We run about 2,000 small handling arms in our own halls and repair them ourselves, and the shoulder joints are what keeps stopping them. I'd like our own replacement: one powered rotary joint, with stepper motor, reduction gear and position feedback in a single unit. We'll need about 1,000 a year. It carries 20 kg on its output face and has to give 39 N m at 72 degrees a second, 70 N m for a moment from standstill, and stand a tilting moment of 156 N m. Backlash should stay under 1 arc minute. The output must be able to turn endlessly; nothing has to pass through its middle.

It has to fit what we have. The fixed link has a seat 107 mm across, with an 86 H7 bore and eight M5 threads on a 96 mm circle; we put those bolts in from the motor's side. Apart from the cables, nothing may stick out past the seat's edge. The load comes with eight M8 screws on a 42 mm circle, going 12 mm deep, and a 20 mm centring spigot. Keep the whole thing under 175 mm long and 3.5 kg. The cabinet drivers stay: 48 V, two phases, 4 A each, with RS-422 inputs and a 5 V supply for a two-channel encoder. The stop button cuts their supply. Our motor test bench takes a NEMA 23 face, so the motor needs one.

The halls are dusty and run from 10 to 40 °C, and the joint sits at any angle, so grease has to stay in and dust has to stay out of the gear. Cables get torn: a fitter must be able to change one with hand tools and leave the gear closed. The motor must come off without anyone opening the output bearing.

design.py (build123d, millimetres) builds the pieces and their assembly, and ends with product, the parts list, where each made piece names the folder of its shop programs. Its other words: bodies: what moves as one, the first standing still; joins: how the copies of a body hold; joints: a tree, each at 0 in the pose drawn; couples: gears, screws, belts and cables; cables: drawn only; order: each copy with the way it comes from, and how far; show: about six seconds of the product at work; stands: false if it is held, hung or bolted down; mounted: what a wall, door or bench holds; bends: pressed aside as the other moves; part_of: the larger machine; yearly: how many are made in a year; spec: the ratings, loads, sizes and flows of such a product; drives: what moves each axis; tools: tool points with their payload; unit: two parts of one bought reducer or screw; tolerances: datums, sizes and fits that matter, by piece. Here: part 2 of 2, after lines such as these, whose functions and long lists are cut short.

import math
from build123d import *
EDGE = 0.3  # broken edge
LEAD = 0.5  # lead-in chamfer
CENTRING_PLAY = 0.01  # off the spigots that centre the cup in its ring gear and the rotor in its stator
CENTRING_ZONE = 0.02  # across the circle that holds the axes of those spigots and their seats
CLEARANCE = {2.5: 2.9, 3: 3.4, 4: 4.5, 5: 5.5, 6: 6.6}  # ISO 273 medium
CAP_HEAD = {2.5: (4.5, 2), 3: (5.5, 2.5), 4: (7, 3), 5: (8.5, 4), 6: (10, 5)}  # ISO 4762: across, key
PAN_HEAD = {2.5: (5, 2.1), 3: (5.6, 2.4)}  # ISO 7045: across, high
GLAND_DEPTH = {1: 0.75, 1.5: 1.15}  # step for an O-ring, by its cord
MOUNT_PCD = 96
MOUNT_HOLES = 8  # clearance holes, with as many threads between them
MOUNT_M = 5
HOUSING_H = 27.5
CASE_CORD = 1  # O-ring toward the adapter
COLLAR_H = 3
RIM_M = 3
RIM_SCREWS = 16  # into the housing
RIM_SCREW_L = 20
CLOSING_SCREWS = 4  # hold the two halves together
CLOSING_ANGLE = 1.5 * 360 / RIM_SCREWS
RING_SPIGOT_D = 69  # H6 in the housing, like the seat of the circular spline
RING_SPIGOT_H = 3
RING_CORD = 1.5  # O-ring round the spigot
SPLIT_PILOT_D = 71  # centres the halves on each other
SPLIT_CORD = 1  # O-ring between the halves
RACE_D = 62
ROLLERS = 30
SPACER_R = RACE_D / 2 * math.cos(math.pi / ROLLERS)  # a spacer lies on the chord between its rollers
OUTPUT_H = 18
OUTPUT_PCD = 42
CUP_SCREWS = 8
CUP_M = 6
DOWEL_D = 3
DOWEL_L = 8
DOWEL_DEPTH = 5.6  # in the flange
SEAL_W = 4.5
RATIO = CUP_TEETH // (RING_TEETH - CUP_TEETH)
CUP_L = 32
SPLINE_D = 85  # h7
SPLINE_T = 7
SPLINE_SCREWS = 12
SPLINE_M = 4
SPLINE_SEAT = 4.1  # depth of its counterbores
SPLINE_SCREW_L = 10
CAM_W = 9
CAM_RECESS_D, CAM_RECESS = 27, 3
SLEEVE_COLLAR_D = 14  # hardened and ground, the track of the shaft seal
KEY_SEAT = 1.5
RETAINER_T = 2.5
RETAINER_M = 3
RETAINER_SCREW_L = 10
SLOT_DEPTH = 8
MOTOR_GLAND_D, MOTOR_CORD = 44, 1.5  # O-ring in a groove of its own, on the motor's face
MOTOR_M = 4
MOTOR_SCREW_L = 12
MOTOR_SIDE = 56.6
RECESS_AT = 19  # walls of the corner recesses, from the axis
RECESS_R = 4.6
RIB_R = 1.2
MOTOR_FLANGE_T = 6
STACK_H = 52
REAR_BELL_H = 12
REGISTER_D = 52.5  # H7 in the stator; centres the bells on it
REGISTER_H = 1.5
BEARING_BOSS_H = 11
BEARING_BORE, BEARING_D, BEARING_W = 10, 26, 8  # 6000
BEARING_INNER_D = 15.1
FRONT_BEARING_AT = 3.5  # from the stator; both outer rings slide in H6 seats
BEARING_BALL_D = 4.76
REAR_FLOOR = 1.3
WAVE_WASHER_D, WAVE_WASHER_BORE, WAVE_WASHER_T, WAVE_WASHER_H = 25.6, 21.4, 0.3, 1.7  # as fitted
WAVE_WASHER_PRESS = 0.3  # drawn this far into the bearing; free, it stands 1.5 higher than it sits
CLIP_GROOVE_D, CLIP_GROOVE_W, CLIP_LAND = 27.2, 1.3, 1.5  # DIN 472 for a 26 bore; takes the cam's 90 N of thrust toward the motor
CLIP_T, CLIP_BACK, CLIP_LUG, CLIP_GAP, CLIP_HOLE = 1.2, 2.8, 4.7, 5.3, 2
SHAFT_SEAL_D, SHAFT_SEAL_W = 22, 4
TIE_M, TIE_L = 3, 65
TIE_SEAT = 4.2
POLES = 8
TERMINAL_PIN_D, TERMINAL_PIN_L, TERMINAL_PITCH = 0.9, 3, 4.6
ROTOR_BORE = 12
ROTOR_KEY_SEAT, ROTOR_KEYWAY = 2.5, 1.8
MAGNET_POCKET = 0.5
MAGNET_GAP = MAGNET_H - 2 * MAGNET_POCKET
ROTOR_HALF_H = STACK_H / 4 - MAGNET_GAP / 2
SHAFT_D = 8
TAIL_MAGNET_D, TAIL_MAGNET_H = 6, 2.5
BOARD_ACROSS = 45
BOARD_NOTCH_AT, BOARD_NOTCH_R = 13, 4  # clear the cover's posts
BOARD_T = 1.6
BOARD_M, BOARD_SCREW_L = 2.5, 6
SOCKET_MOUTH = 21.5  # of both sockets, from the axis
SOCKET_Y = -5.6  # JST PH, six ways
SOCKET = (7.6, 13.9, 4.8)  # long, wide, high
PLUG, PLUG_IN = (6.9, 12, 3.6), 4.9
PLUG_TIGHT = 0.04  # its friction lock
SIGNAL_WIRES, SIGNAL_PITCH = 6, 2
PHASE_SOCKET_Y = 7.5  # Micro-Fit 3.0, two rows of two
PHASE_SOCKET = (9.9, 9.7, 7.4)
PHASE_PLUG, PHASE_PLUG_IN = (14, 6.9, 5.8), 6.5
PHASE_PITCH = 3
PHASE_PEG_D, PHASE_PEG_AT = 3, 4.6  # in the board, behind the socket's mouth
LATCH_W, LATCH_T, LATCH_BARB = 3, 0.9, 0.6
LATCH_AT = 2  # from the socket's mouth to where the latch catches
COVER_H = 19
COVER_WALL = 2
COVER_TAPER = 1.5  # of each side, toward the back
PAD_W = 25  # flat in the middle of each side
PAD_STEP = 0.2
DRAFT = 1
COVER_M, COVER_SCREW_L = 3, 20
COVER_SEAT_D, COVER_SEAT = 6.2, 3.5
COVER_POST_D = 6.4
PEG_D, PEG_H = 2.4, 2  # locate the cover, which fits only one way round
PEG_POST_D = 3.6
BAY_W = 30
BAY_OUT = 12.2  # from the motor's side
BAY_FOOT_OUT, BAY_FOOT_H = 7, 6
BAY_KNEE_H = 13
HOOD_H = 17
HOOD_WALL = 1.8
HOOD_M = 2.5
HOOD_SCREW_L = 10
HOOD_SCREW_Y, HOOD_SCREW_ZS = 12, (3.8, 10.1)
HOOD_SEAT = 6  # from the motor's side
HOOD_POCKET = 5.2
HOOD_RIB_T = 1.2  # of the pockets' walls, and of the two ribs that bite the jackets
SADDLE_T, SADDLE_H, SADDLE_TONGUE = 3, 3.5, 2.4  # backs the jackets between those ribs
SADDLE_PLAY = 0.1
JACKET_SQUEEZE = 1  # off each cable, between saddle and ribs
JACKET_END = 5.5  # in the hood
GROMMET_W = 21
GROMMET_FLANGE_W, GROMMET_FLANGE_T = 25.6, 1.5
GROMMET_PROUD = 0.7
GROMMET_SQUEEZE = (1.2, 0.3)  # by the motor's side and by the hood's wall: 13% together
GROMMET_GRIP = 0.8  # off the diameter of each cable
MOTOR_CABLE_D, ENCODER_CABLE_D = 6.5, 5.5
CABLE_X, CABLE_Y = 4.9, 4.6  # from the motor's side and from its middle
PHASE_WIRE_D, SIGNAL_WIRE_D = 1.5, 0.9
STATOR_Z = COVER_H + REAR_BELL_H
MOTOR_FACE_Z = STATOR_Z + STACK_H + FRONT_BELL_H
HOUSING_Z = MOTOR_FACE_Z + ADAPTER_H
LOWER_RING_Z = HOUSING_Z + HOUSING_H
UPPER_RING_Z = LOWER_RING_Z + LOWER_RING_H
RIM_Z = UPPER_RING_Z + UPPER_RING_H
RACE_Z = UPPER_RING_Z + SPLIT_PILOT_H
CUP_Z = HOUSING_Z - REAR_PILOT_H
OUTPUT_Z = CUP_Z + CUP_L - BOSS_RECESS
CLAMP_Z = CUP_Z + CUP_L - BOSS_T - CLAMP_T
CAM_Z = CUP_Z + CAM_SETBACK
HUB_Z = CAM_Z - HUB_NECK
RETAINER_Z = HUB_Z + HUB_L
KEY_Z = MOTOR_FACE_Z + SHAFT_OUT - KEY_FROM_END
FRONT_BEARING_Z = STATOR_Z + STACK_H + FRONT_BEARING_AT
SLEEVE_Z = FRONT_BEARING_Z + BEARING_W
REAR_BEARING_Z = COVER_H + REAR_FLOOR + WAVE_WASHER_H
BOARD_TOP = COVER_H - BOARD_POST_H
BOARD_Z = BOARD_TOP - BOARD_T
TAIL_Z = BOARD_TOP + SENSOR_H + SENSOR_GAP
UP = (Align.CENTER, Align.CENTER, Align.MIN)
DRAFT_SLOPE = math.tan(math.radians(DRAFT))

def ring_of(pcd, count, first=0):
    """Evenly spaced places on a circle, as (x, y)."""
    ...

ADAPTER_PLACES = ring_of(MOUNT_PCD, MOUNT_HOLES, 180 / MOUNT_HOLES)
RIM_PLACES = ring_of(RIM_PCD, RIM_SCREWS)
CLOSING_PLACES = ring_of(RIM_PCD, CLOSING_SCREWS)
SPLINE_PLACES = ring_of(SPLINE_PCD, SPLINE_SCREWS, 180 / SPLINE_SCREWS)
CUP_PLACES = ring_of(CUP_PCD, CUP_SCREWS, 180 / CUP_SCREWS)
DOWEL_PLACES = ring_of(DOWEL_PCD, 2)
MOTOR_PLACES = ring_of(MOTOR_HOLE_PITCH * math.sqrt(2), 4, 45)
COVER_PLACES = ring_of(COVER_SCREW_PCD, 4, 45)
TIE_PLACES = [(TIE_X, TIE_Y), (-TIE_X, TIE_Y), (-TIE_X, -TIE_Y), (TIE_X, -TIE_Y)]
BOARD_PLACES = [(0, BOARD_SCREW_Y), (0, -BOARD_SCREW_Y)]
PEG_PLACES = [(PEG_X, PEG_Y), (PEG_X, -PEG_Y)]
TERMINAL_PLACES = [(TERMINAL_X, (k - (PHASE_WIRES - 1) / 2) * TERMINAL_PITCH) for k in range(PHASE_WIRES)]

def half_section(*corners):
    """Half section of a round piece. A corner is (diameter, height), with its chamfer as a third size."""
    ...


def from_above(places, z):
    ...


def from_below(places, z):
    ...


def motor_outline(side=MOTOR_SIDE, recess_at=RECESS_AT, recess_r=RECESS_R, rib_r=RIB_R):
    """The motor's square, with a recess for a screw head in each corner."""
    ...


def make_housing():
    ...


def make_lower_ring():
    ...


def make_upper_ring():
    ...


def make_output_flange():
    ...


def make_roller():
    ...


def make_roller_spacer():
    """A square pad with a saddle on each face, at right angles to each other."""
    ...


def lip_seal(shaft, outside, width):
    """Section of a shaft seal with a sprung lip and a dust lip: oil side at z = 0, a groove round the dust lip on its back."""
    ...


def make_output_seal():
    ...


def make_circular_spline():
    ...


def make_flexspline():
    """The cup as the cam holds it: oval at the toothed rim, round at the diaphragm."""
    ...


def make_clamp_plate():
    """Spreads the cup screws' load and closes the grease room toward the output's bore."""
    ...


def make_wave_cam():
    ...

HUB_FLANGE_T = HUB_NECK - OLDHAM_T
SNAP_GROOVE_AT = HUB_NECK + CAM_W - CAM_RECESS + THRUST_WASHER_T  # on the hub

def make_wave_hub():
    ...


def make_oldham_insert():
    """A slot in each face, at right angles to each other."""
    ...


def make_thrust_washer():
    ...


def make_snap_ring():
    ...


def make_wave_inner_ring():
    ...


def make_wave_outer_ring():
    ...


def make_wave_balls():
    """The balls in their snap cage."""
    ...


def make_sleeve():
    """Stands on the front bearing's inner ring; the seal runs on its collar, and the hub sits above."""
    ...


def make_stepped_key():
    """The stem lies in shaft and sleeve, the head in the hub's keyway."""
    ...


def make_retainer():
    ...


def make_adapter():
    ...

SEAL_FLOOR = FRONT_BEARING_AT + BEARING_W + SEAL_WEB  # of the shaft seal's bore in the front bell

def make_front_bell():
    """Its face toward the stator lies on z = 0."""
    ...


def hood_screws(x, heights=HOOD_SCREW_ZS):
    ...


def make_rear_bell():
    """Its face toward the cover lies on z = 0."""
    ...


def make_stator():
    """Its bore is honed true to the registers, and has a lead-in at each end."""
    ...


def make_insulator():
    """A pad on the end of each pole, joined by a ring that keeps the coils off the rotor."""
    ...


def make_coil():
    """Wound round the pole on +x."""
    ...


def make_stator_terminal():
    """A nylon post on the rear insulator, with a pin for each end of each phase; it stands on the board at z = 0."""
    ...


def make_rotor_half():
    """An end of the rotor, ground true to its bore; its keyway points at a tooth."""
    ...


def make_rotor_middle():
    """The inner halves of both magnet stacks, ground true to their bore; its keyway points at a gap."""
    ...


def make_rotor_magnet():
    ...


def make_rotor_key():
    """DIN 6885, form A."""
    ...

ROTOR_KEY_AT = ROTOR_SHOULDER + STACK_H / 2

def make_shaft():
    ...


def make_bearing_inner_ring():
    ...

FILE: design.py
def make_bearing_outer_ring():
    """With its balls and both seals."""
    lip, bore, seal_t = BEARING_INNER_D + 0.1, BEARING_D - (BEARING_INNER_D - BEARING_BORE), 1
    with BuildPart() as ring:
        revolve(half_section(
            (lip, 0), (BEARING_D, 0, EDGE), (BEARING_D, BEARING_W, EDGE), (lip, BEARING_W), (lip, BEARING_W - seal_t), (bore, BEARING_W - seal_t), (bore, seal_t), (lip, seal_t)), Axis.Z)
        with Locations((0, 0, BEARING_W / 2)):
            Torus((BEARING_BORE + BEARING_D) / 4, BEARING_BALL_D / 2)  # the row of balls
    return ring.part


def make_wave_washer():
    wave = (WAVE_WASHER_H + WAVE_WASHER_PRESS - WAVE_WASHER_T) / 2
    rims = [Edge.make_spline([(x, y, wave + wave * math.cos(3 * math.atan2(y, x))) for x, y in ring_of(d, 36)], periodic=True) for d in (WAVE_WASHER_BORE, WAVE_WASHER_D)]
    with BuildPart() as washer:
        extrude(Face.make_surface_from_curves(*rims), amount=WAVE_WASHER_T, dir=(0, 0, 1))
    return washer.part


def make_circlip():
    """DIN 472, as it sits in its groove."""
    outer = CLIP_GROOVE_D / 2
    reach, across = outer - CLIP_LUG + CLIP_HOLE, CLIP_GAP / 2 + CLIP_HOLE  # a plier hole, from the middle of the ring and of the gap
    turn = math.asin(across / reach)
    with BuildPart() as circlip:
        with BuildSketch() as flat:
            Circle(outer + CLIP_BACK)
            with Locations((0, -0.2 * CLIP_BACK)):
                Circle(outer - 0.8 * CLIP_BACK, mode=Mode.SUBTRACT)
            with Locations(Location((0, 0, 0), (0, 0, math.degrees(turn)))):
                with Locations((-CLIP_GAP / 4, -outer)):
                    Rectangle(2 * CLIP_HOLE + CLIP_GAP / 2, 2 * CLIP_LUG)
            mirror(about=Plane.YZ)
            Circle(outer, mode=Mode.INTERSECT)
            Rectangle(CLIP_GAP, 2 * outer, align=(Align.CENTER, Align.MAX), mode=Mode.SUBTRACT)
            fillet(flat.vertices(), 0.2 * CLIP_BACK)
            with Locations(*[(side * across, -reach * math.cos(turn)) for side in (-1, 1)]):
                Circle(CLIP_HOLE / 2, mode=Mode.SUBTRACT)
        extrude(amount=CLIP_T)
    return circlip.part


def make_shaft_seal():
    with BuildPart() as seal:
        revolve(lip_seal(SLEEVE_COLLAR_D, SHAFT_SEAL_D, SHAFT_SEAL_W), Axis.Z)
    return seal.part


# Encoder, cover and cable outlet


def make_encoder_magnet():
    with BuildPart() as magnet:
        Cylinder(TAIL_MAGNET_D / 2, TAIL_MAGNET_H, align=UP)
        chamfer(magnet.edges().filter_by(GeomType.CIRCLE), 0.2)
    return magnet.part


def board_outline(inset=0):
    """A square with a notch in each corner."""
    pitch = 2 * (BOARD_NOTCH_AT - inset) + BOARD_ACROSS
    with BuildSketch() as outline:
        Rectangle(BOARD_ACROSS - 2 * inset, BOARD_ACROSS - 2 * inset)
        with GridLocations(pitch, pitch, 2, 2):
            RectangleRounded(BOARD_ACROSS, BOARD_ACROSS, BOARD_NOTCH_R + inset, mode=Mode.SUBTRACT)
    return outline.sketch


def make_encoder_board():
    """The sensor on its top is left out, simplified; the sockets hang under it."""
    outline = board_outline()
    with BuildPart() as board:
        extrude(outline, amount=BOARD_T)
        with Locations(*BOARD_PLACES):
            Hole(BOARD_M / 2 + 0.1)
        with Locations(*TERMINAL_PLACES):
            Hole((TERMINAL_PIN_D + 0.25) / 2)
        with Locations((SOCKET_MOUTH - PHASE_PEG_AT, PHASE_SOCKET_Y)):
            Hole(PHASE_PEG_D / 2)
    return board.part


def plug_section(plug, less=0):
    """A plug's outline, with the rib that keys it."""
    _, wide, high = plug
    with BuildSketch() as section:
        Rectangle(wide - less, high - less)
        with Locations((wide / 4, high / 2)):
            Rectangle(0.6 - less, 0.5 - less)
    return Plane.YZ * section.sketch


def make_encoder_socket():
    """Its mouth lies on x = 0; its pins are left out"""
    section = plug_section(PLUG, PLUG_TIGHT)
    with BuildPart() as socket:
        Box(*SOCKET, align=(Align.MAX, Align.CENTER, Align.CENTER))
        extrude(section, amount=-PLUG_IN, mode=Mode.SUBTRACT)
    return socket.part


def make_encoder_plug():
    section = plug_section(PLUG)
    with BuildPart() as plug:
        extrude(section, amount=PLUG[0])
        with BuildSketch(Plane.YZ.offset(PLUG[0])):
            with GridLocations(SIGNAL_PITCH, 1, SIGNAL_WIRES, 1):
                Circle(SIGNAL_WIRE_D / 2)
        extrude(amount=-1, mode=Mode.SUBTRACT)
    return plug.part


def make_phase_socket():
    """Its mouth lies on x = 0, with a ramp for the latch underneath; its pins are left out"""
    section, under = plug_section(PHASE_PLUG, -0.1), -PHASE_SOCKET[2] / 2
    with BuildPart() as socket:
        Box(*PHASE_SOCKET, align=(Align.MAX, Align.CENTER, Align.CENTER))
        extrude(section, amount=-PHASE_PLUG_IN, mode=Mode.SUBTRACT)
        with BuildSketch(Plane.XZ):
            Polygon((0, under), (-LATCH_AT, under), (-LATCH_AT, under - LATCH_BARB - 0.1), align=None)
        extrude(amount=LATCH_W / 2, both=True)
    return socket.part


def make_phase_plug():
    """With the latch that hooks behind the socket's ramp."""
    section, end, catch = plug_section(PHASE_PLUG), PHASE_PLUG[0], PHASE_PLUG_IN - LATCH_AT - 0.1
    barb = -PHASE_SOCKET[2] / 2 - 0.1
    arm = barb - LATCH_BARB - 0.1
    with BuildPart() as plug:
        extrude(section, amount=end)
        with BuildSketch(Plane.XZ):
            Polygon((end, 0), (end - 2, 0), (end - 2, arm), (catch, arm), (catch, barb), (catch - LATCH_AT, arm), (catch - LATCH_AT, arm - LATCH_T), (end, arm - LATCH_T), align=None)
        extrude(amount=LATCH_W / 2, both=True)
        with BuildSketch(Plane.YZ.offset(end)):
            with GridLocations(PHASE_PITCH, PHASE_PITCH, 2, 2):
                Circle(PHASE_WIRE_D / 2)
        extrude(amount=-1, mode=Mode.SUBTRACT)
    return plug.part


def cover_section(z, inset):
    """Outline of the cover at height z, inset by its wall: the corners taper, the flats between them have only their draft."""
    below = COVER_H - z
    side = MOTOR_SIDE - 2 * (PAD_STEP + COVER_TAPER * below / COVER_H + inset)
    lean = below * DRAFT_SLOPE + inset
    corners = motor_outline(side, RECESS_AT - lean, RECESS_R + inset, RIB_R if not inset else LEAD)
    with BuildSketch() as section:
        add(corners)
        Rectangle(PAD_W - 2 * lean, MOTOR_SIDE - 2 * lean)
        Rectangle(MOTOR_SIDE - 2 * lean, PAD_W - 2 * lean)
    return Plane.XY.offset(z) * section.sketch


def bay_section(z, out, inset):
    lean = (COVER_H - z) * DRAFT_SLOPE + inset
    with BuildSketch() as section:
        Rectangle(MOTOR_SIDE / 2 + out - lean, BAY_W - 2 * lean, align=(Align.MIN, Align.CENTER))
    return Plane.XY.offset(z) * section.sketch


def cover_body(inset=0):
    """The cover as a solid or, inset by its wall, the room in it."""
    shell = [cover_section(z, inset) for z in (inset, COVER_H)]
    knee = inset * 0.35  # keeps the wall even on the slope
    bay = [bay_section(z, out, inset) for z, out in ((inset, BAY_FOOT_OUT), (BAY_FOOT_H + knee, BAY_FOOT_OUT), (BAY_KNEE_H + knee, BAY_OUT), (COVER_H, BAY_OUT))]
    with BuildPart() as body:
        loft(shell, ruled=True)
        loft(bay, ruled=True)
    return body.part


def make_encoder_cover():
    outside, room = cover_body(), cover_body(COVER_WALL)
    inner_h, seat_top = COVER_H - COVER_WALL, COVER_SEAT + COVER_WALL
    with BuildPart() as cover:
        add(outside)
        add(room, mode=Mode.SUBTRACT)
        with Locations(*from_above(COVER_PLACES, COVER_WALL)):
            Cone(COVER_SEAT_D / 2 + 1.3, COVER_SEAT_D / 2 + 1.3 - COVER_SEAT * DRAFT_SLOPE, seat_top - COVER_WALL, align=UP)
            Cone(COVER_POST_D / 2 + inner_h * DRAFT_SLOPE, COVER_POST_D / 2, inner_h, align=UP)
        with Locations(*COVER_PLACES):
            Cone(COVER_SEAT_D / 2, COVER_SEAT_D / 2 - COVER_SEAT * DRAFT_SLOPE, COVER_SEAT, align=UP, mode=Mode.SUBTRACT)
            Cone(CLEARANCE[COVER_M] / 2, CLEARANCE[COVER_M] / 2 + 0.2, COVER_H, align=UP, mode=Mode.SUBTRACT)
        with Locations(*from_above(PEG_PLACES, COVER_WALL)):
            Cone(PEG_POST_D / 2 + inner_h * DRAFT_SLOPE, PEG_POST_D / 2, inner_h, align=UP)
        with Locations(*from_above(PEG_PLACES, COVER_H)):
            Cone(PEG_D / 2, PEG_D / 2 - 0.15, PEG_H, align=UP)
    return cover.part


HOOD_UP = Plane((0, 0, 0), x_dir=(0, 1, 0), z_dir=(1, 0, 0))  # the hood is drawn outward from the motor's side
GROMMET_Z = HOOD_H - HOOD_WALL - GROMMET_FLANGE_T  # in the hood
SADDLE_Z = GROMMET_Z - HOOD_RIB_T - SADDLE_PLAY - SADDLE_T
SADDLE_SEAT = CABLE_X - (MOTOR_CABLE_D - JACKET_SQUEEZE) / 2  # where both jackets lie on it, from the motor's side
HOOD_ROOM_W = 2 * (HOOD_SCREW_Y - HOOD_POCKET / 2 - HOOD_RIB_T)
CABLES = ((CABLE_Y, MOTOR_CABLE_D), (-CABLE_Y, ENCODER_CABLE_D))


def hood_pockets():
    """Room for the screw heads, open to the sides."""
    with BuildPart() as pockets:
        with BuildSketch(HOOD_UP.offset(HOOD_SEAT)):
            with Locations(*[(side * (HOOD_SCREW_Y + HOOD_POCKET / 2), z) for z in HOOD_SCREW_ZS for side in (1, -1)]):
                Rectangle(2 * HOOD_POCKET, HOOD_POCKET)
        extrude(amount=BAY_OUT - HOOD_SEAT, taper=-DRAFT / 2)
    return pockets.part


def hood_room():
    """The hood's inside, with its window toward the bay and its notch for the grommet."""
    inner_w, block_y = BAY_W / 2 - HOOD_WALL, HOOD_ROOM_W / 2
    with BuildPart() as room:
        with BuildSketch(HOOD_UP):
            with BuildLine():
                Polyline((0, -1), (block_y, -1), (block_y, GROMMET_Z), (inner_w, GROMMET_Z), (inner_w, HOOD_H - HOOD_WALL), (GROMMET_W / 2, HOOD_H - HOOD_WALL), (GROMMET_W / 2, HOOD_H + 1), (0, HOOD_H + 1))
                mirror(about=Plane.YZ)
            make_face()
        extrude(amount=BAY_OUT - HOOD_WALL, taper=DRAFT)
    return room.part


def hood_ribs():
    """One on each side of the saddle, notched for the jackets."""
    with BuildPart() as ribs:
        with BuildSketch(HOOD_UP.offset(BAY_OUT - HOOD_WALL)):
            with Locations((0, SADDLE_Z + SADDLE_T / 2)):
                with GridLocations(1, SADDLE_T + 2 * SADDLE_PLAY + HOOD_RIB_T, 1, 2):
                    Rectangle(HOOD_ROOM_W + 1, HOOD_RIB_T)
        extrude(amount=CABLE_X + LEAD - (BAY_OUT - HOOD_WALL), taper=DRAFT / 2)
        for y, cable in CABLES:
            with Locations((SADDLE_SEAT + cable / 2 - JACKET_SQUEEZE, y, 0)):
                Cylinder(cable / 2, HOOD_H, align=UP, mode=Mode.SUBTRACT)
    return ribs.part


def make_cable_hood():
    room, ribs, pockets = hood_room(), hood_ribs(), hood_pockets()
    with BuildPart() as hood:
        with BuildSketch(HOOD_UP):
            Rectangle(BAY_W, HOOD_H, align=(Align.CENTER, Align.MIN))
        extrude(amount=BAY_OUT, taper=DRAFT)
        fillet(hood.edges().group_by(Axis.X)[-1].sort_by(Axis.Z)[-1], RIB_R)
        add(room, mode=Mode.SUBTRACT)
        add(ribs)
        add(pockets, mode=Mode.SUBTRACT)
        with Locations(*hood_screws(0)):
            Cone(CLEARANCE[HOOD_M] / 2 + HOOD_SEAT * DRAFT_SLOPE, CLEARANCE[HOOD_M] / 2, HOOD_SEAT, align=UP, mode=Mode.SUBTRACT)
    return hood.part


def make_cable_saddle():
    """Lies on the motor's side with its tongue between the hood's ribs; the hood's screws clamp both jackets on it."""
    with BuildPart() as saddle:
        with BuildSketch():
            Rectangle(SADDLE_H, HOOD_ROOM_W - 4 * SADDLE_PLAY, align=(Align.MIN, Align.CENTER))
            Rectangle(BAY_OUT - HOOD_WALL - SADDLE_PLAY, SADDLE_TONGUE, align=(Align.MIN, Align.CENTER))
            with Locations(*[(SADDLE_SEAT + MOTOR_CABLE_D / 2, y) for y, _ in CABLES]):
                Circle(MOTOR_CABLE_D / 2, mode=Mode.SUBTRACT)
        extrude(amount=SADDLE_T)
    return saddle.part


def make_grommet():
    """The hood's outer wall squeezes it against the motor, and it seals round both cables."""
    length = BAY_OUT - HOOD_WALL + sum(GROMMET_SQUEEZE)
    with BuildPart() as grommet:
        with Locations((-GROMMET_SQUEEZE[0], 0, 0)):
            Box(length, GROMMET_FLANGE_W, GROMMET_FLANGE_T, align=(Align.MIN, Align.CENTER, Align.MIN))
            Box(length, GROMMET_W, GROMMET_FLANGE_T + HOOD_WALL, align=(Align.MIN, Align.CENTER, Align.MIN))
        for y, cable in CABLES:
            with Locations((CABLE_X, y, 0)):
                Cylinder(cable / 2 + 1.2, GROMMET_FLANGE_T + HOOD_WALL + GROMMET_PROUD, align=UP)
                Hole((cable - GROMMET_GRIP) / 2)
    return grommet.part


# Standard parts


def cap_screw(m, length):
    """ISO 4762."""
    head, key = CAP_HEAD[m]
    with BuildPart() as screw:
        revolve(half_section((0, -length), (m, -length, 0.12 * m), (m, 0), (head, 0), (head, m, 0.1 * m), (0, m)), Axis.Z)
        with BuildSketch(Plane.XY.offset(m)):
            RegularPolygon(key / 2, 6, major_radius=False)
        extrude(amount=-0.55 * m, mode=Mode.SUBTRACT)
    return screw.part


def pan_screw(m, length):
    """ISO 7045."""
    head, high = PAN_HEAD[m]
    with BuildPart() as screw:
        revolve(half_section((0, -length), (m, -length, 0.12 * m), (m, 0), (head, 0), (head, high), (0, high)), Axis.Z)
        fillet(screw.edges().group_by(Axis.Z)[-1], 0.55 * high)
        with BuildSketch(Plane.XY.offset(high)):
            Rectangle(m, 0.22 * m)
            Rectangle(0.22 * m, m)
        extrude(amount=-0.6 * high, mode=Mode.SUBTRACT)
    return screw.part


def make_dowel():
    with BuildPart() as dowel:
        Cylinder(DOWEL_D / 2, DOWEL_L, align=UP)
        chamfer(dowel.edges().filter_by(GeomType.CIRCLE), EDGE)
    return dowel.part


def o_ring(bore, cord):
    with BuildPart() as ring:
        Torus((bore + cord) / 2, cord / 2)
    return ring.part


def at(z, turn=0):
    return Location((0, 0, z), (0, 0, turn))


def flipped(z, turn=0):
    return at(z, turn) * Location((0, 0, 0), (180, 0, 0))


def on_race(k, radius=RACE_D / 2):
    """In the rollers' plane, k rollers round from +x."""
    return at(RACE_Z, 360 * k / ROLLERS) * Location((radius, 0, 0))


ROLLER_PLACES = [on_race(k) * Location((0, 0, 0), (0, 45 if k % 2 else -45, 0)) for k in range(ROLLERS)]
SPACER_PLACES = [on_race(k + 0.5, SPACER_R) * Location((0, 0, 0), (-90, 0, -45 if k % 2 else 45)) for k in range(ROLLERS)]
STATOR_TOP = STATOR_Z + STACK_H
ROTOR_PLACES = [at(STATOR_Z), flipped(STATOR_TOP)]
HOOD_PLACE = Location((MOTOR_SIDE / 2, 0, COVER_H))
SOCKET_Z, PHASE_SOCKET_Z = BOARD_Z - SOCKET[2] / 2, BOARD_Z - PHASE_SOCKET[2] / 2

if __name__ == "__main__":
    roller, spacer, dowel, coil, insulator = make_roller(), make_roller_spacer(), make_dowel(), make_coil(), make_insulator()
    rotor_half, magnet, inner_ring, outer_ring = make_rotor_half(), make_rotor_magnet(), make_bearing_inner_ring(), make_bearing_outer_ring()
    rim_screw, closing_screw, cup_screw, spline_screw = cap_screw(RIM_M, RIM_SCREW_L), cap_screw(RIM_M, 12), cap_screw(CUP_M, 20), cap_screw(SPLINE_M, SPLINE_SCREW_L)
    adapter_screw, motor_screw, tie_screw = cap_screw(MOUNT_M, 12), cap_screw(MOTOR_M, MOTOR_SCREW_L), cap_screw(TIE_M, TIE_L)
    cover_screw, board_screw, hood_screw = pan_screw(COVER_M, COVER_SCREW_L), pan_screw(BOARD_M, BOARD_SCREW_L), pan_screw(HOOD_M, HOOD_SCREW_L)
    assembly = Compound(children=[
        at(HOUSING_Z) * make_housing(),  # Housing-1
        at(LOWER_RING_Z, CLOSING_ANGLE) * make_lower_ring(),  # Lower outer ring-1
        at(UPPER_RING_Z, CLOSING_ANGLE) * make_upper_ring(),  # Upper outer ring-1
        at(OUTPUT_Z) * make_output_flange(),  # Output flange-1
        *[place * roller for place in ROLLER_PLACES],  # Roller
        *[place * spacer for place in SPACER_PLACES],  # Roller spacer
        at(RIM_Z + COLLAR_H - SEAL_W) * make_output_seal(),  # Output seal-1
        *[place * rim_screw for place in from_above(RIM_PLACES, RIM_Z)],  # Rim screw
        *[at(0, CLOSING_ANGLE) * place * closing_screw for place in from_above(CLOSING_PLACES, RIM_Z)],  # Closing screw
        at(LOWER_RING_Z - GLAND_DEPTH[RING_CORD] / 2) * o_ring(RING_SPIGOT_D, RING_CORD),  # Bearing O-ring-1
        at(UPPER_RING_Z + GLAND_DEPTH[SPLIT_CORD] / 2) * o_ring(SPLIT_PILOT_D, SPLIT_CORD),  # Split O-ring-1
        at(HOUSING_Z) * make_circular_spline(),  # Circular spline-1
        *[place * spline_screw for place in from_below(SPLINE_PLACES, HOUSING_Z + SPLINE_SEAT)],  # Spline screw
        at(CUP_Z) * make_flexspline(),  # Flexspline-1
        at(CLAMP_Z) * make_clamp_plate(),  # Clamp plate-1
        *[place * cup_screw for place in from_below(CUP_PLACES, CLAMP_Z)],  # Cup screw
        *[place * dowel for place in from_below(DOWEL_PLACES, CUP_Z + CUP_L + DOWEL_DEPTH)],  # Dowel
        at(CAM_Z) * make_wave_cam(),  # Wave generator cam-1
        at(CAM_Z) * make_wave_inner_ring(),  # Wave generator inner ring-1
        at(CAM_Z) * make_wave_balls(),  # Wave generator balls-1
        at(CAM_Z) * make_wave_outer_ring(),  # Wave generator outer ring-1
        at(HUB_Z) * make_wave_hub(),  # Wave generator hub-1
        at(HUB_Z + HUB_FLANGE_T) * make_oldham_insert(),  # Oldham insert-1
        at(CAM_Z + CAM_W - CAM_RECESS) * make_thrust_washer(),  # Thrust washer-1
        at(HUB_Z + SNAP_GROOVE_AT + CLIP_GROOVE_W - CLIP_T) * make_snap_ring(),  # Snap ring-1
        at(SLEEVE_Z) * make_sleeve(),  # Sleeve-1
        Location((SHAFT_D / 2 - KEY_SEAT, 0, KEY_Z), (0, 90, 0)) * make_stepped_key(),  # Stepped key-1
        at(RETAINER_Z) * make_retainer(),  # Retainer-1
        at(RETAINER_Z + RETAINER_T) * cap_screw(RETAINER_M, RETAINER_SCREW_L),  # Retainer screw-1
        at(HOUSING_Z + GLAND_DEPTH[CASE_CORD] / 2) * o_ring(SPLINE_D, CASE_CORD),  # Adapter O-ring-1
        at(MOTOR_FACE_Z) * make_adapter(),  # Adapter-1
        *[place * adapter_screw for place in from_below(ADAPTER_PLACES, MOTOR_FACE_Z + SLOT_DEPTH)],  # Adapter screw
        at(MOTOR_FACE_Z + GLAND_DEPTH[MOTOR_CORD] / 2) * o_ring(MOTOR_GLAND_D, MOTOR_CORD),  # Motor O-ring-1
        *[place * motor_screw for place in from_below(MOTOR_PLACES, MOTOR_FACE_Z - MOTOR_FLANGE_T)],  # Motor screw
        at(STATOR_TOP) * make_front_bell(),  # Front bell-1
        flipped(STATOR_TOP + SEAL_FLOOR + SHAFT_SEAL_W) * make_shaft_seal(),  # Shaft seal-1
        at(STATOR_Z) * make_stator(),  # Stator stack-1
        *[place * insulator for place in (flipped(STATOR_Z), at(STATOR_TOP))],  # Stator insulator
        *[at(STATOR_Z, 360 * k / POLES) * coil for k in range(POLES)],  # Stator coil
        at(BOARD_TOP) * make_stator_terminal(),  # Stator terminal-1
        at(COVER_H) * make_rear_bell(),  # Rear bell-1
        *[place * tie_screw for place in from_below(TIE_PLACES, COVER_H + TIE_SEAT)],  # Tie screw
        at(TAIL_Z) * make_shaft(),  # Shaft-1
        Location((ROTOR_BORE / 2 - ROTOR_KEY_SEAT, 0, TAIL_Z + ROTOR_KEY_AT), (0, 90, 0)) * make_rotor_key(),  # Rotor key-1
        *[place * rotor_half for place in ROTOR_PLACES],  # Rotor half
        *[place * at(ROTOR_HALF_H - MAGNET_POCKET) * magnet for place in ROTOR_PLACES],  # Rotor magnet
        at(STATOR_Z + ROTOR_HALF_H + MAGNET_GAP) * make_rotor_middle(),  # Rotor middle-1
        *[at(z) * inner_ring for z in (REAR_BEARING_Z, FRONT_BEARING_Z)],  # Motor bearing inner ring
        *[at(z) * outer_ring for z in (REAR_BEARING_Z, FRONT_BEARING_Z)],  # Motor bearing outer ring
        at(FRONT_BEARING_Z - CLIP_GROOVE_W) * make_circlip(),  # Circlip-1
        at(COVER_H + REAR_FLOOR) * make_wave_washer(),  # Wave washer-1
        at(TAIL_Z) * make_encoder_magnet(),  # Encoder magnet-1
        at(BOARD_Z) * make_encoder_board(),  # Encoder board-1
        *[place * board_screw for place in from_below(BOARD_PLACES, BOARD_Z)],  # Board screw
        Location((SOCKET_MOUTH, SOCKET_Y, SOCKET_Z), (180, 0, 0)) * make_encoder_socket(),  # Encoder socket-1
        Location((SOCKET_MOUTH - PLUG_IN, SOCKET_Y, SOCKET_Z), (180, 0, 0)) * make_encoder_plug(),  # Encoder plug-1
        Location((SOCKET_MOUTH, PHASE_SOCKET_Y, PHASE_SOCKET_Z)) * make_phase_socket(),  # Phase socket-1
        Location((SOCKET_MOUTH - PHASE_PLUG_IN, PHASE_SOCKET_Y, PHASE_SOCKET_Z)) * make_phase_plug(),  # Phase plug-1
        at(0) * make_encoder_cover(),  # Encoder cover-1
        *[place * cover_screw for place in from_below(COVER_PLACES, COVER_SEAT)],  # Cover screw
        HOOD_PLACE * make_cable_hood(),  # Cable hood-1
        HOOD_PLACE * at(GROMMET_Z) * make_grommet(),  # Grommet-1
        HOOD_PLACE * at(SADDLE_Z) * make_cable_saddle(),  # Cable saddle-1
        *[HOOD_PLACE * place * hood_screw for place in hood_screws(HOOD_SEAT)],  # Hood screw
    ])

def copies(name, count):
    return [f"{name}-{k + 1}" for k in range(count)]


def made(folder, material, finish):
    return {"folder": folder, "material": material, "finish": finish}


def bought(name, material, finish, grams, **more):
    return {"bought": name, "material": material, "finish": finish, "grams": grams, **more}


def screw(name):
    return {"bought": name, "finish": "blackened steel"}


def centring(d, z, size):
    """A bore or spigot that is held close in size and in place."""
    return {"at": [d / 2, 0, z], "size": size, "position": CENTRING_ZONE, "ra": 0.8}


def put(names, way=None, travel=0):
    return {"put": [names] if isinstance(names, str) else names, **({"from": way, "travel": travel} if way else {})}


def race_direction(k, out, along, up):
    """A direction at the k-th roller: outward, along the pitch circle, upward."""
    return list(Vector(out, along, up).rotate(Axis.Z, 360 * k / ROLLERS))


GEAR_SET = "strain wave reducer set with Oldham hub and pilot 67, cup size 25, 100 and 102 teeth, 39 N m"
MOTOR_KIT = "frameless hybrid stepper motor 57 x 52, two phases, 1.8 deg, 4 A, 0.65 ohm, 2 N m"
MOTOR_BEARING = "deep groove ball bearing 6000-2RS C3, 10 x 26 x 8"
ABOVE, BELOW, SIDE = [0, 0, 1], [0, 0, -1], [1, 0, 0]
MOTOR_TORQUE = 2  # N m, holding
EFFICIENCY = 0.7
TILT_MOMENT, TILT_ARM = 156, 100  # N m that the output bearing is rated for, and the lever that it is tried on
WAVE_GENERATOR = ["Wave generator cam-1", "Wave generator inner ring-1", "Wave generator balls-1", "Wave generator outer ring-1",
                  "Wave generator hub-1", "Oldham insert-1", "Thrust washer-1", "Snap ring-1"]
ROTOR_PACK = ["Rotor half-1", "Rotor magnet-1", "Rotor middle-1", "Rotor magnet-2", "Rotor half-2"]
REAR_REGISTER = [(REGISTER_D - CENTRING_PLAY) / 2, 0, REAR_BELL_H + REGISTER_H / 2]  # the datum of the rear bell's bearing seat

# The ground rings are gauged, and get the grade of roller (steps of 0.002) that gives the preload: the closed bearing drags by 0.2 to 0.6 N m.
# Every other roller goes in first; each gets its two spacers, and the rest slide in between them.
LOAD_ROLLERS = [
    *[put(f"Roller-{k + 1}", race_direction(k, 1, 0, 1), 12) for k in range(0, ROLLERS, 2)],
    *[{"put": [f"Roller spacer-{k + 1}"], "path": [race_direction(k + 0.5, -0.02, -1 if k % 2 else 1, 0), race_direction(k + 0.5, 9, 0, 9)]} for k in range(ROLLERS)],
    *[put(f"Roller-{k + 1}", race_direction(k, 1, 0, 1), 12) for k in range(1, ROLLERS, 2)],
]

OUTLET_X, OUTLET_Z, JACKET_Z = MOTOR_SIDE / 2 + CABLE_X, COVER_H + HOOD_H, COVER_H + JACKET_END


def route(d, finish, *points):
    """A cable on the fixed link, through (place, direction) pairs."""
    return {"d": d, "finish": finish, "through": [["frame", list(place), list(way)] for place, way in points]}


def phase_lead(k, colour):
    """A core of the motor cable, from its plug up into the jacket; the lower row takes the wider bend."""
    side, low, apart = k % 2 - 0.5, k // 2 - 0.5, PHASE_WIRE_D + 0.1
    start = (SOCKET_MOUTH - PHASE_PLUG_IN + PHASE_PLUG[0], PHASE_SOCKET_Y + side * PHASE_PITCH, PHASE_SOCKET_Z - low * PHASE_PITCH)
    end, bend = (OUTLET_X + low * apart, CABLE_Y + side * apart, JACKET_Z), 3 * apart + (low + 0.5) * apart
    knee = (start[0] + bend, (2 * start[1] + end[1]) / 3, start[2] + bend)
    return route(PHASE_WIRE_D, colour, (start, SIDE), (knee, (0, (end[1] - start[1]) / (2 * bend), 1)), (end, ABOVE))


def signal_lead(k, colour):
    """A core of the encoder cable, from its plug up into the hood and the jacket, where the cores lie in two rows."""
    across = k - (SIGNAL_WIRES - 1) / 2
    x, y = OUTLET_X + (k % 2 - 0.5) * 1.2, across * 0.6 - CABLE_Y
    return route(SIGNAL_WIRE_D, colour, ((SOCKET_MOUTH - PLUG_IN + PLUG[0], SOCKET_Y + across * SIGNAL_PITCH, SOCKET_Z), SIDE), ((x, y, COVER_H), ABOVE), ((x, y, JACKET_Z), ABOVE))


product = {
    "name": "Strain wave stepper joint, size 25, 50 to 1",
    "yearly": 1000,
    "pieces": {
        "Housing": made("housing", "steel C45", "blackened steel"),
        "Lower outer ring": made("lower_ring", "bearing steel 100Cr6", "blackened steel"),
        "Upper outer ring": made("upper_ring", "bearing steel 100Cr6", "blackened steel"),
        "Output flange": made("output_flange", "bearing steel 100Cr6", "blackened steel"),
        "Roller spacer": made("roller_spacer", "PA6", "white plastic"),
        "Clamp plate": made("clamp_plate", "steel C45", "blackened steel"),
        "Sleeve": made("sleeve", "steel C45", "ground steel"),
        "Stepped key": made("stepped_key", "steel C45", "blackened steel"),
        "Retainer": made("retainer", "steel C45", "blackened steel"),
        "Adapter": made("adapter", "aluminium 6061-T6", "#e6e4e8 anodised aluminium"),
        "Front bell": made("front_bell", "aluminium 6061-T6", "black paint"),
        "Rear bell": made("rear_bell", "aluminium 6061-T6", "black paint"),
        "Shaft": made("shaft", "stainless steel 303", "ground steel"),
        "Encoder board": made("encoder_board", "FR4", "green"),
        "Encoder cover": made("encoder_cover", "PC-ABS", "black plastic"),
        "Cable hood": made("cable_hood", "PC-ABS", "black plastic"),
        "Cable saddle": made("cable_saddle", "PC-ABS", "black plastic"),
        "Grommet": made("grommet", "rubber NBR", "black rubber"),
        "Circular spline": bought(GEAR_SET, "ductile iron", "grey steel", 115),
        "Flexspline": bought(GEAR_SET, "alloy steel", "bright steel", 48, flexible=True),
        "Wave generator cam": bought(GEAR_SET, "carbon steel", "bright steel", 82),
        "Wave generator hub": bought(GEAR_SET, "carbon steel", "bright steel", 26),
        "Oldham insert": bought(GEAR_SET, "hardened steel", "bright steel", 6.7),
        "Thrust washer": bought(GEAR_SET, "hardened steel", "bright steel", 1.8),
        "Snap ring": bought(GEAR_SET, "spring steel", "blackened spring steel", 1.3),
        "Wave generator inner ring": bought(GEAR_SET, "bearing steel", "ground steel", 16),
        "Wave generator balls": bought(GEAR_SET, "bearing steel in a polyamide cage", "ground steel", 17),
        "Wave generator outer ring": bought(GEAR_SET, "bearing steel", "ground steel", 20),
        "Roller": bought("cylindrical bearing roller 5 x 4.8, graded in steps of 0.002", "bearing steel, 62 HRC", "ground steel", 0.73),
        "Output seal": bought("rotary shaft seal 58 x 70 x 4.5, type AS, nbr", "rubber NBR", "#3a3436 rubber", 9),
        "Shaft seal": bought("rotary shaft seal 14 x 22 x 4, type AS, nbr", "rubber NBR", "black rubber", 2),
        "Stator stack": bought(MOTOR_KIT, "laminated silicon steel", "black paint", 550),
        "Stator insulator": bought(MOTOR_KIT, "nylon", "white plastic", 1.2),
        "Stator coil": bought(MOTOR_KIT, "enamelled copper wire", "copper", 10),
        "Stator terminal": bought(MOTOR_KIT, "nylon with tinned brass pins", "white plastic", 1),
        "Rotor half": bought(MOTOR_KIT, "laminated silicon steel", "steel", 68),
        "Rotor middle": bought(MOTOR_KIT, "laminated silicon steel", "steel", 135),
        "Rotor magnet": bought(MOTOR_KIT, "neodymium magnet", "nickel", 12),
        "Rotor key": bought("parallel key DIN6885 A 4 x 4 x 45, stainless steel A4", "stainless steel 316", "bright steel", 5.6),
        "Motor bearing inner ring": bought(MOTOR_BEARING, "bearing steel", "ground steel", 6),
        "Motor bearing outer ring": bought(MOTOR_BEARING, "bearing steel", "ground steel", 13),
        "Wave washer": bought("wave spring washer for bearing 6000, 25.6 x 21.4 x 0.3, 3.18 high free, 22 N/mm", "spring steel", "bright steel", 0.37, flexible=True),
        "Circlip": bought("bore circlip DIN 472 26 x 1.2, groove 27.2 x 1.3", "spring steel", "blackened spring steel", 1.6, flexible=True),
        "Encoder magnet": bought("encoder magnet 6 x 2.5, neodymium N35SH, magnetised across its diameter", "neodymium magnet", "nickel", 0.5),
        "Encoder socket": bought("JST PH socket S6B-PH-K, 6 ways, side entry, 2 A", "nylon", "white plastic", 0.4),
        "Encoder plug": bought("JST PH crimp plug PHR-6, 6 ways, 2 A", "nylon", "white plastic", 0.4),
        "Phase socket": bought("Micro-Fit 3.0 socket 43045-0400, 4 ways, side entry, 5 A", "nylon", "black plastic", 0.9),
        "Phase plug": bought("Micro-Fit 3.0 crimp plug 43025-0400 with latch, 4 ways, 5 A", "nylon", "black plastic", 0.8),
        "Bearing O-ring": {"bought": "ORING 69x1.5"},
        "Split O-ring": {"bought": "ORING 71x1"},
        "Adapter O-ring": {"bought": "ORING 85x1"},
        "Motor O-ring": {"bought": "ORING 44x1.5"},
        "Dowel": bought("hardened dowel pin 3 m6 x 8, steel, ISO 8734", "hardened steel, 60 HRC", "ground steel", 0.44),
        "Rim screw": screw("ISO4762 M3x20"),
        "Closing screw": screw("ISO4762 M3x12"),
        "Cup screw": screw("ISO4762 M6x20"),
        "Spline screw": screw("ISO4762 M4x10"),
        "Adapter screw": screw("ISO4762 M5x12"),
        "Motor screw": screw("ISO4762 M4x12"),
        "Tie screw": screw("ISO4762 M3x65"),
        "Retainer screw": screw("ISO4762 M3x10"),
        "Cover screw": screw("ISO7045 M3x20"),
        "Board screw": screw("ISO7045 M2.5x6"),
        "Hood screw": screw("ISO7045 M2.5x10"),
    },
    "bodies": {
        "frame": ["Housing-1"],  # with the rollers and spacers, which really orbit at half the output's speed
        "output": ["Output flange-1", "Flexspline-1", "Clamp plate-1", *copies("Cup screw", CUP_SCREWS), *copies("Dowel", 2)],
        # The wave generator turns as one; really its outer ring goes with the cup and its balls roll between
        "rotor": ["Shaft-1", "Rotor key-1", *ROTOR_PACK, *copies("Motor bearing inner ring", 2), "Sleeve-1", "Stepped key-1", *WAVE_GENERATOR,
                  "Retainer-1", "Retainer screw-1", "Encoder magnet-1"],
    },
    "joins": [
        ["Output seal-1", "Upper outer ring-1", "press"],
        ["Shaft seal-1", "Front bell-1", "press"],
        *[[name, "Shaft-1", "press"] for name in copies("Motor bearing inner ring", 2)],
        *[[name, "Output flange-1", "press"] for name in copies("Dowel", 2)],
        ["Circlip-1", "Front bell-1", "snap"],  # 27.9 across when free, it springs out into its groove
        ["Stepped key-1", "Shaft-1", "press"],
        # Anaerobic retaining compound, good for 150 C
        *[[name, "Shaft-1", "glue"] for name in (*copies("Rotor half", 2), "Rotor middle-1", "Sleeve-1", "Encoder magnet-1")],
        ["Wave generator hub-1", "Sleeve-1", "glue"],
        *[[name, "Encoder board-1", "solder"] for name in ("Encoder socket-1", "Phase socket-1", "Stator terminal-1")],
        ["Encoder plug-1", "Encoder socket-1", "press"],  # a friction lock that fingers undo
        ["Phase plug-1", "Phase socket-1", "snap"],
    ],
    # These fits keep the cup in the middle of its ring gear, and the rotor clear of its stator
    "tolerances": {
        "Housing": {"features": [centring(RING_SPIGOT_D, HOUSING_H - RING_SPIGOT_H * 2 / 3, "H6"), centring(SPLINE_D, SPLINE_T / 2, "H6")]},
        "Lower outer ring": {"features": [centring(RING_SPIGOT_D - CENTRING_PLAY, -RING_SPIGOT_H / 2, "js6")]},
        "Front bell": {"features": [centring(REGISTER_D - CENTRING_PLAY, -REGISTER_H / 2, "js7"), centring(BEARING_D, FRONT_BEARING_AT + BEARING_W / 2, "H6")]},
        "Rear bell": {"datums": [[0, MOTOR_SIDE / 2 - 1, REAR_BELL_H], REAR_REGISTER],
                      "features": [{"at": REAR_REGISTER, "size": "js7", "ra": 0.8}, centring(BEARING_D, BEARING_BOSS_H / 2, "H6")]},
    },
    "joints": [
        {"name": "J1", "type": "hinge", "on": "frame", "moves": "output", "at": [0, 0, RACE_Z], "axis": ABOVE},
        {"name": "rotor", "type": "hinge", "on": "frame", "moves": "rotor", "at": [0, 0, STATOR_Z + STACK_H / 2], "axis": ABOVE},
    ],
    "couples": [{"follows": "rotor", "drive": "J1", "ratio": -RATIO, "between": ["Wave generator outer ring-1", "Flexspline-1"], "unit": True}],
    # The cup is drawn as the cam holds it at rest; really its oval runs round with the cam
    "bends": [["Flexspline-1", "Wave generator outer ring-1"], ["Flexspline-1", "Circular spline-1"]],
    # Rated torque and speed hold together: 1.1 N m at 600 rpm. The peak is the motor's, at standstill; the gear bears 98 N m.
    "drives": [{"joint": "J1", "by": ["Stator stack-1", "Rotor half-1"], "rated": 39, "peak": MOTOR_TORQUE * RATIO * EFFICIENCY, "speed": 72, "brake": False}],
    "tools": [{"on": "Output flange-1", "at": [0, 0, OUTPUT_Z + OUTPUT_H], "payload_kg": 20}],
    "part_of": "robot arm",
    "stands": False,
    "mounted": ["Housing-1"],  # at work it is bolted to the fixed link by its flange
    # Rails, both from the closed-loop driver in the cabinet, whose fused 48 V supply the stop button cuts through a contactor:
    #   phases A and B, 48 V chopped, 4 A each: driver's terminals, motor cable (4 x 0.75 mm2), phase plug and socket (5 A), tracks on the board, stator terminal, coils
    #   5 V, 0.15 A: driver's terminals, shielded encoder cable (6 x 0.14 mm2), encoder plug and socket, encoder board
    # The encoder's A+, A-, B+ and B- return by the same cable to the driver's RS-422 inputs. There is no brake, fan or home switch.
    # Both cables go on to the driver and are drawn cut short; the links between the coils are left out
    "cables": [
        route(MOTOR_CABLE_D, "black rubber", ((OUTLET_X, CABLE_Y, JACKET_Z), ABOVE), ((OUTLET_X, CABLE_Y, OUTLET_Z), ABOVE), ((57, 5, 57), (1, 0.05, 0.08)), ((91, 10, 59), (1, 0.2, 0)),
              ((133, 19, 56), (1, 0.24, -0.1)), ((159, 25, 53), (1, 0.18, -0.2)), ((183, 27, 45), (1, 0.05, -0.4))),
        route(ENCODER_CABLE_D, "black rubber", ((OUTLET_X, -CABLE_Y, JACKET_Z), ABOVE), ((OUTLET_X, -CABLE_Y, OUTLET_Z), ABOVE), ((50, -12, 59), (1, -0.1, 0.5)), ((75, -9, 64), (1, 0.2, 0)),
              ((102, -2, 62), (1, 0.3, -0.05)), ((151, 13, 58), (1, 0.2, -0.2)), ((176, 15, 47), (1, 0.05, -0.65))),
        *[phase_lead(k, colour) for k, colour in enumerate(("black plastic", "red plastic", "green plastic", "blue plastic"))],
        *[signal_lead(k, colour) for k, colour in enumerate(("red plastic", "blue plastic", "white plastic", "green plastic", "yellow plastic", "black plastic"))],
    ],
    # Cap screws are class 12.9 and get thread locker, which also seals the cup screws' open threads.
    # Pan screws get none, as it cracks PC-ABS: they have a dry nylon patch, and press the mouldings with 14 MPa at most.
    # Both faces of the cup's boss get flange sealant; teeth, cup and bearings 40 g of grease. Neither is drawn
    "order": [
        {"group": "output bearing", "steps": [
            put("Lower outer ring-1"),
            put("Output flange-1", ABOVE, 20),
            *LOAD_ROLLERS,
            put("Split O-ring-1", ABOVE, 20),
            put("Upper outer ring-1", ABOVE, 20),
            put(copies("Closing screw", CLOSING_SCREWS), ABOVE, 15),
            put("Output seal-1", ABOVE, 10),
            put(copies("Dowel", 2), BELOW, 15),
            put("Flexspline-1", BELOW, 15),
            put("Clamp plate-1", BELOW, 40),
            put(copies("Cup screw", CUP_SCREWS), BELOW, 55),
        ]},
        {"group": "reducer", "steps": [
            put("Housing-1"),
            put("Circular spline-1", BELOW, 15),
            put(copies("Spline screw", SPLINE_SCREWS), BELOW, 20),
            put("Bearing O-ring-1", ABOVE, 10),
            put("@output bearing", ABOVE, 40),
            put(copies("Rim screw", RIM_SCREWS), ABOVE, 25),
            put("Adapter O-ring-1", BELOW, 10),
        ]},
        {"group": "front end", "steps": [
            put("Front bell-1"),
            put(["Motor bearing inner ring-2", "Motor bearing outer ring-2"], BELOW, 20),
            put("Circlip-1", BELOW, 10),  # squeezed with pliers
        ]},
        {"group": "rotor", "steps": [
            put("Shaft-1"),
            put("Rotor key-1", SIDE, 10),
            put(ROTOR_PACK, ABOVE, 90),
            put(["Motor bearing inner ring-1", "Motor bearing outer ring-1"], BELOW, 20),
            put("@front end", ABOVE, 40),  # pressed by a tube on the inner ring, through the seal's bore
        ]},
        {"group": "board", "steps": [put("Encoder board-1"), put(["Encoder socket-1", "Phase socket-1"], BELOW, 10)]},
        # Both cables are drawn through the grommet before their contacts go into the plugs
        {"group": "outlet", "steps": [put("Cable hood-1"), put("Grommet-1", [-1, 0, 0], 15), put("Cable saddle-1", [-1, 0, 0], 15)]},
        {"group": "adapter", "steps": [put("Adapter-1"), put("Motor O-ring-1", BELOW, 10)]},  # grease keeps the ring in its groove
        put("Rear bell-1"),
        put("Wave washer-1", ABOVE, 15),
        put(["Stator stack-1", *copies("Stator insulator", 2), *copies("Stator coil", POLES), "Stator terminal-1"], ABOVE, 25),
        put("@rotor", ABOVE, 85),  # held between centres on its way in, so that its magnets can't pull it against the stator
        put(copies("Tie screw", 4), BELOW, 70),
        put("Encoder magnet-1", BELOW, 10),
        put("@board", BELOW, 20),
        put(copies("Board screw", 2), BELOW, 15),
        put(["Encoder plug-1", "Phase plug-1"], SIDE, 15),
        put("Encoder cover-1", BELOW, 25),
        put(copies("Cover screw", 4), BELOW, 25),  # 0.12 N m
        put("@outlet", SIDE, 20),
        put(copies("Hood screw", 4), SIDE, 20),  # 0.09 N m
        put("Sleeve-1", ABOVE, 30),
        put("Shaft seal-1", ABOVE, 30),
        put("Stepped key-1", SIDE, 10),  # lines the sleeve's window up with the keyseat before the compound sets
        put("@adapter", ABOVE, 25),
        put(copies("Motor screw", 4), BELOW, 20),
        put(WAVE_GENERATOR, ABOVE, 20),
        put("Retainer-1", ABOVE, 10),
        put("Retainer screw-1", ABOVE, 15),  # 0.8 N m, through hub, sleeve and inner ring to the shaft's shoulder
        put("@reducer", ABOVE, 25),
        put(copies("Adapter screw", MOUNT_HOLES), BELOW, 20),  # tightened crosswise
    ],
    "show": [
        {"move": {"J1": 90}, "seconds": 1.5},
        {"move": {"J1": 190}, "seconds": 1.6},
        {"move": {"J1": 0}, "seconds": 3},
    ],
    "spec": {
        "size": [None, None, OUTPUT_Z + OUTPUT_H],
        "grams": 2900,
        "mates": [["Output flange-1", f"PCD {OUTPUT_PCD}"], ["Housing-1", f"PCD {MOUNT_PCD}"], ["Front bell-1", "NEMA 23"]],
        "volts": 48,
        "loads": [{"joint": "J1", "newton_metres": MOTOR_TORQUE * RATIO * EFFICIENCY},
                  {"on": "Output flange-1", "newtons": TILT_MOMENT * 1000 / TILT_ARM, "way": SIDE, "at": [0, 0, RACE_Z + TILT_ARM]}],
    },
}
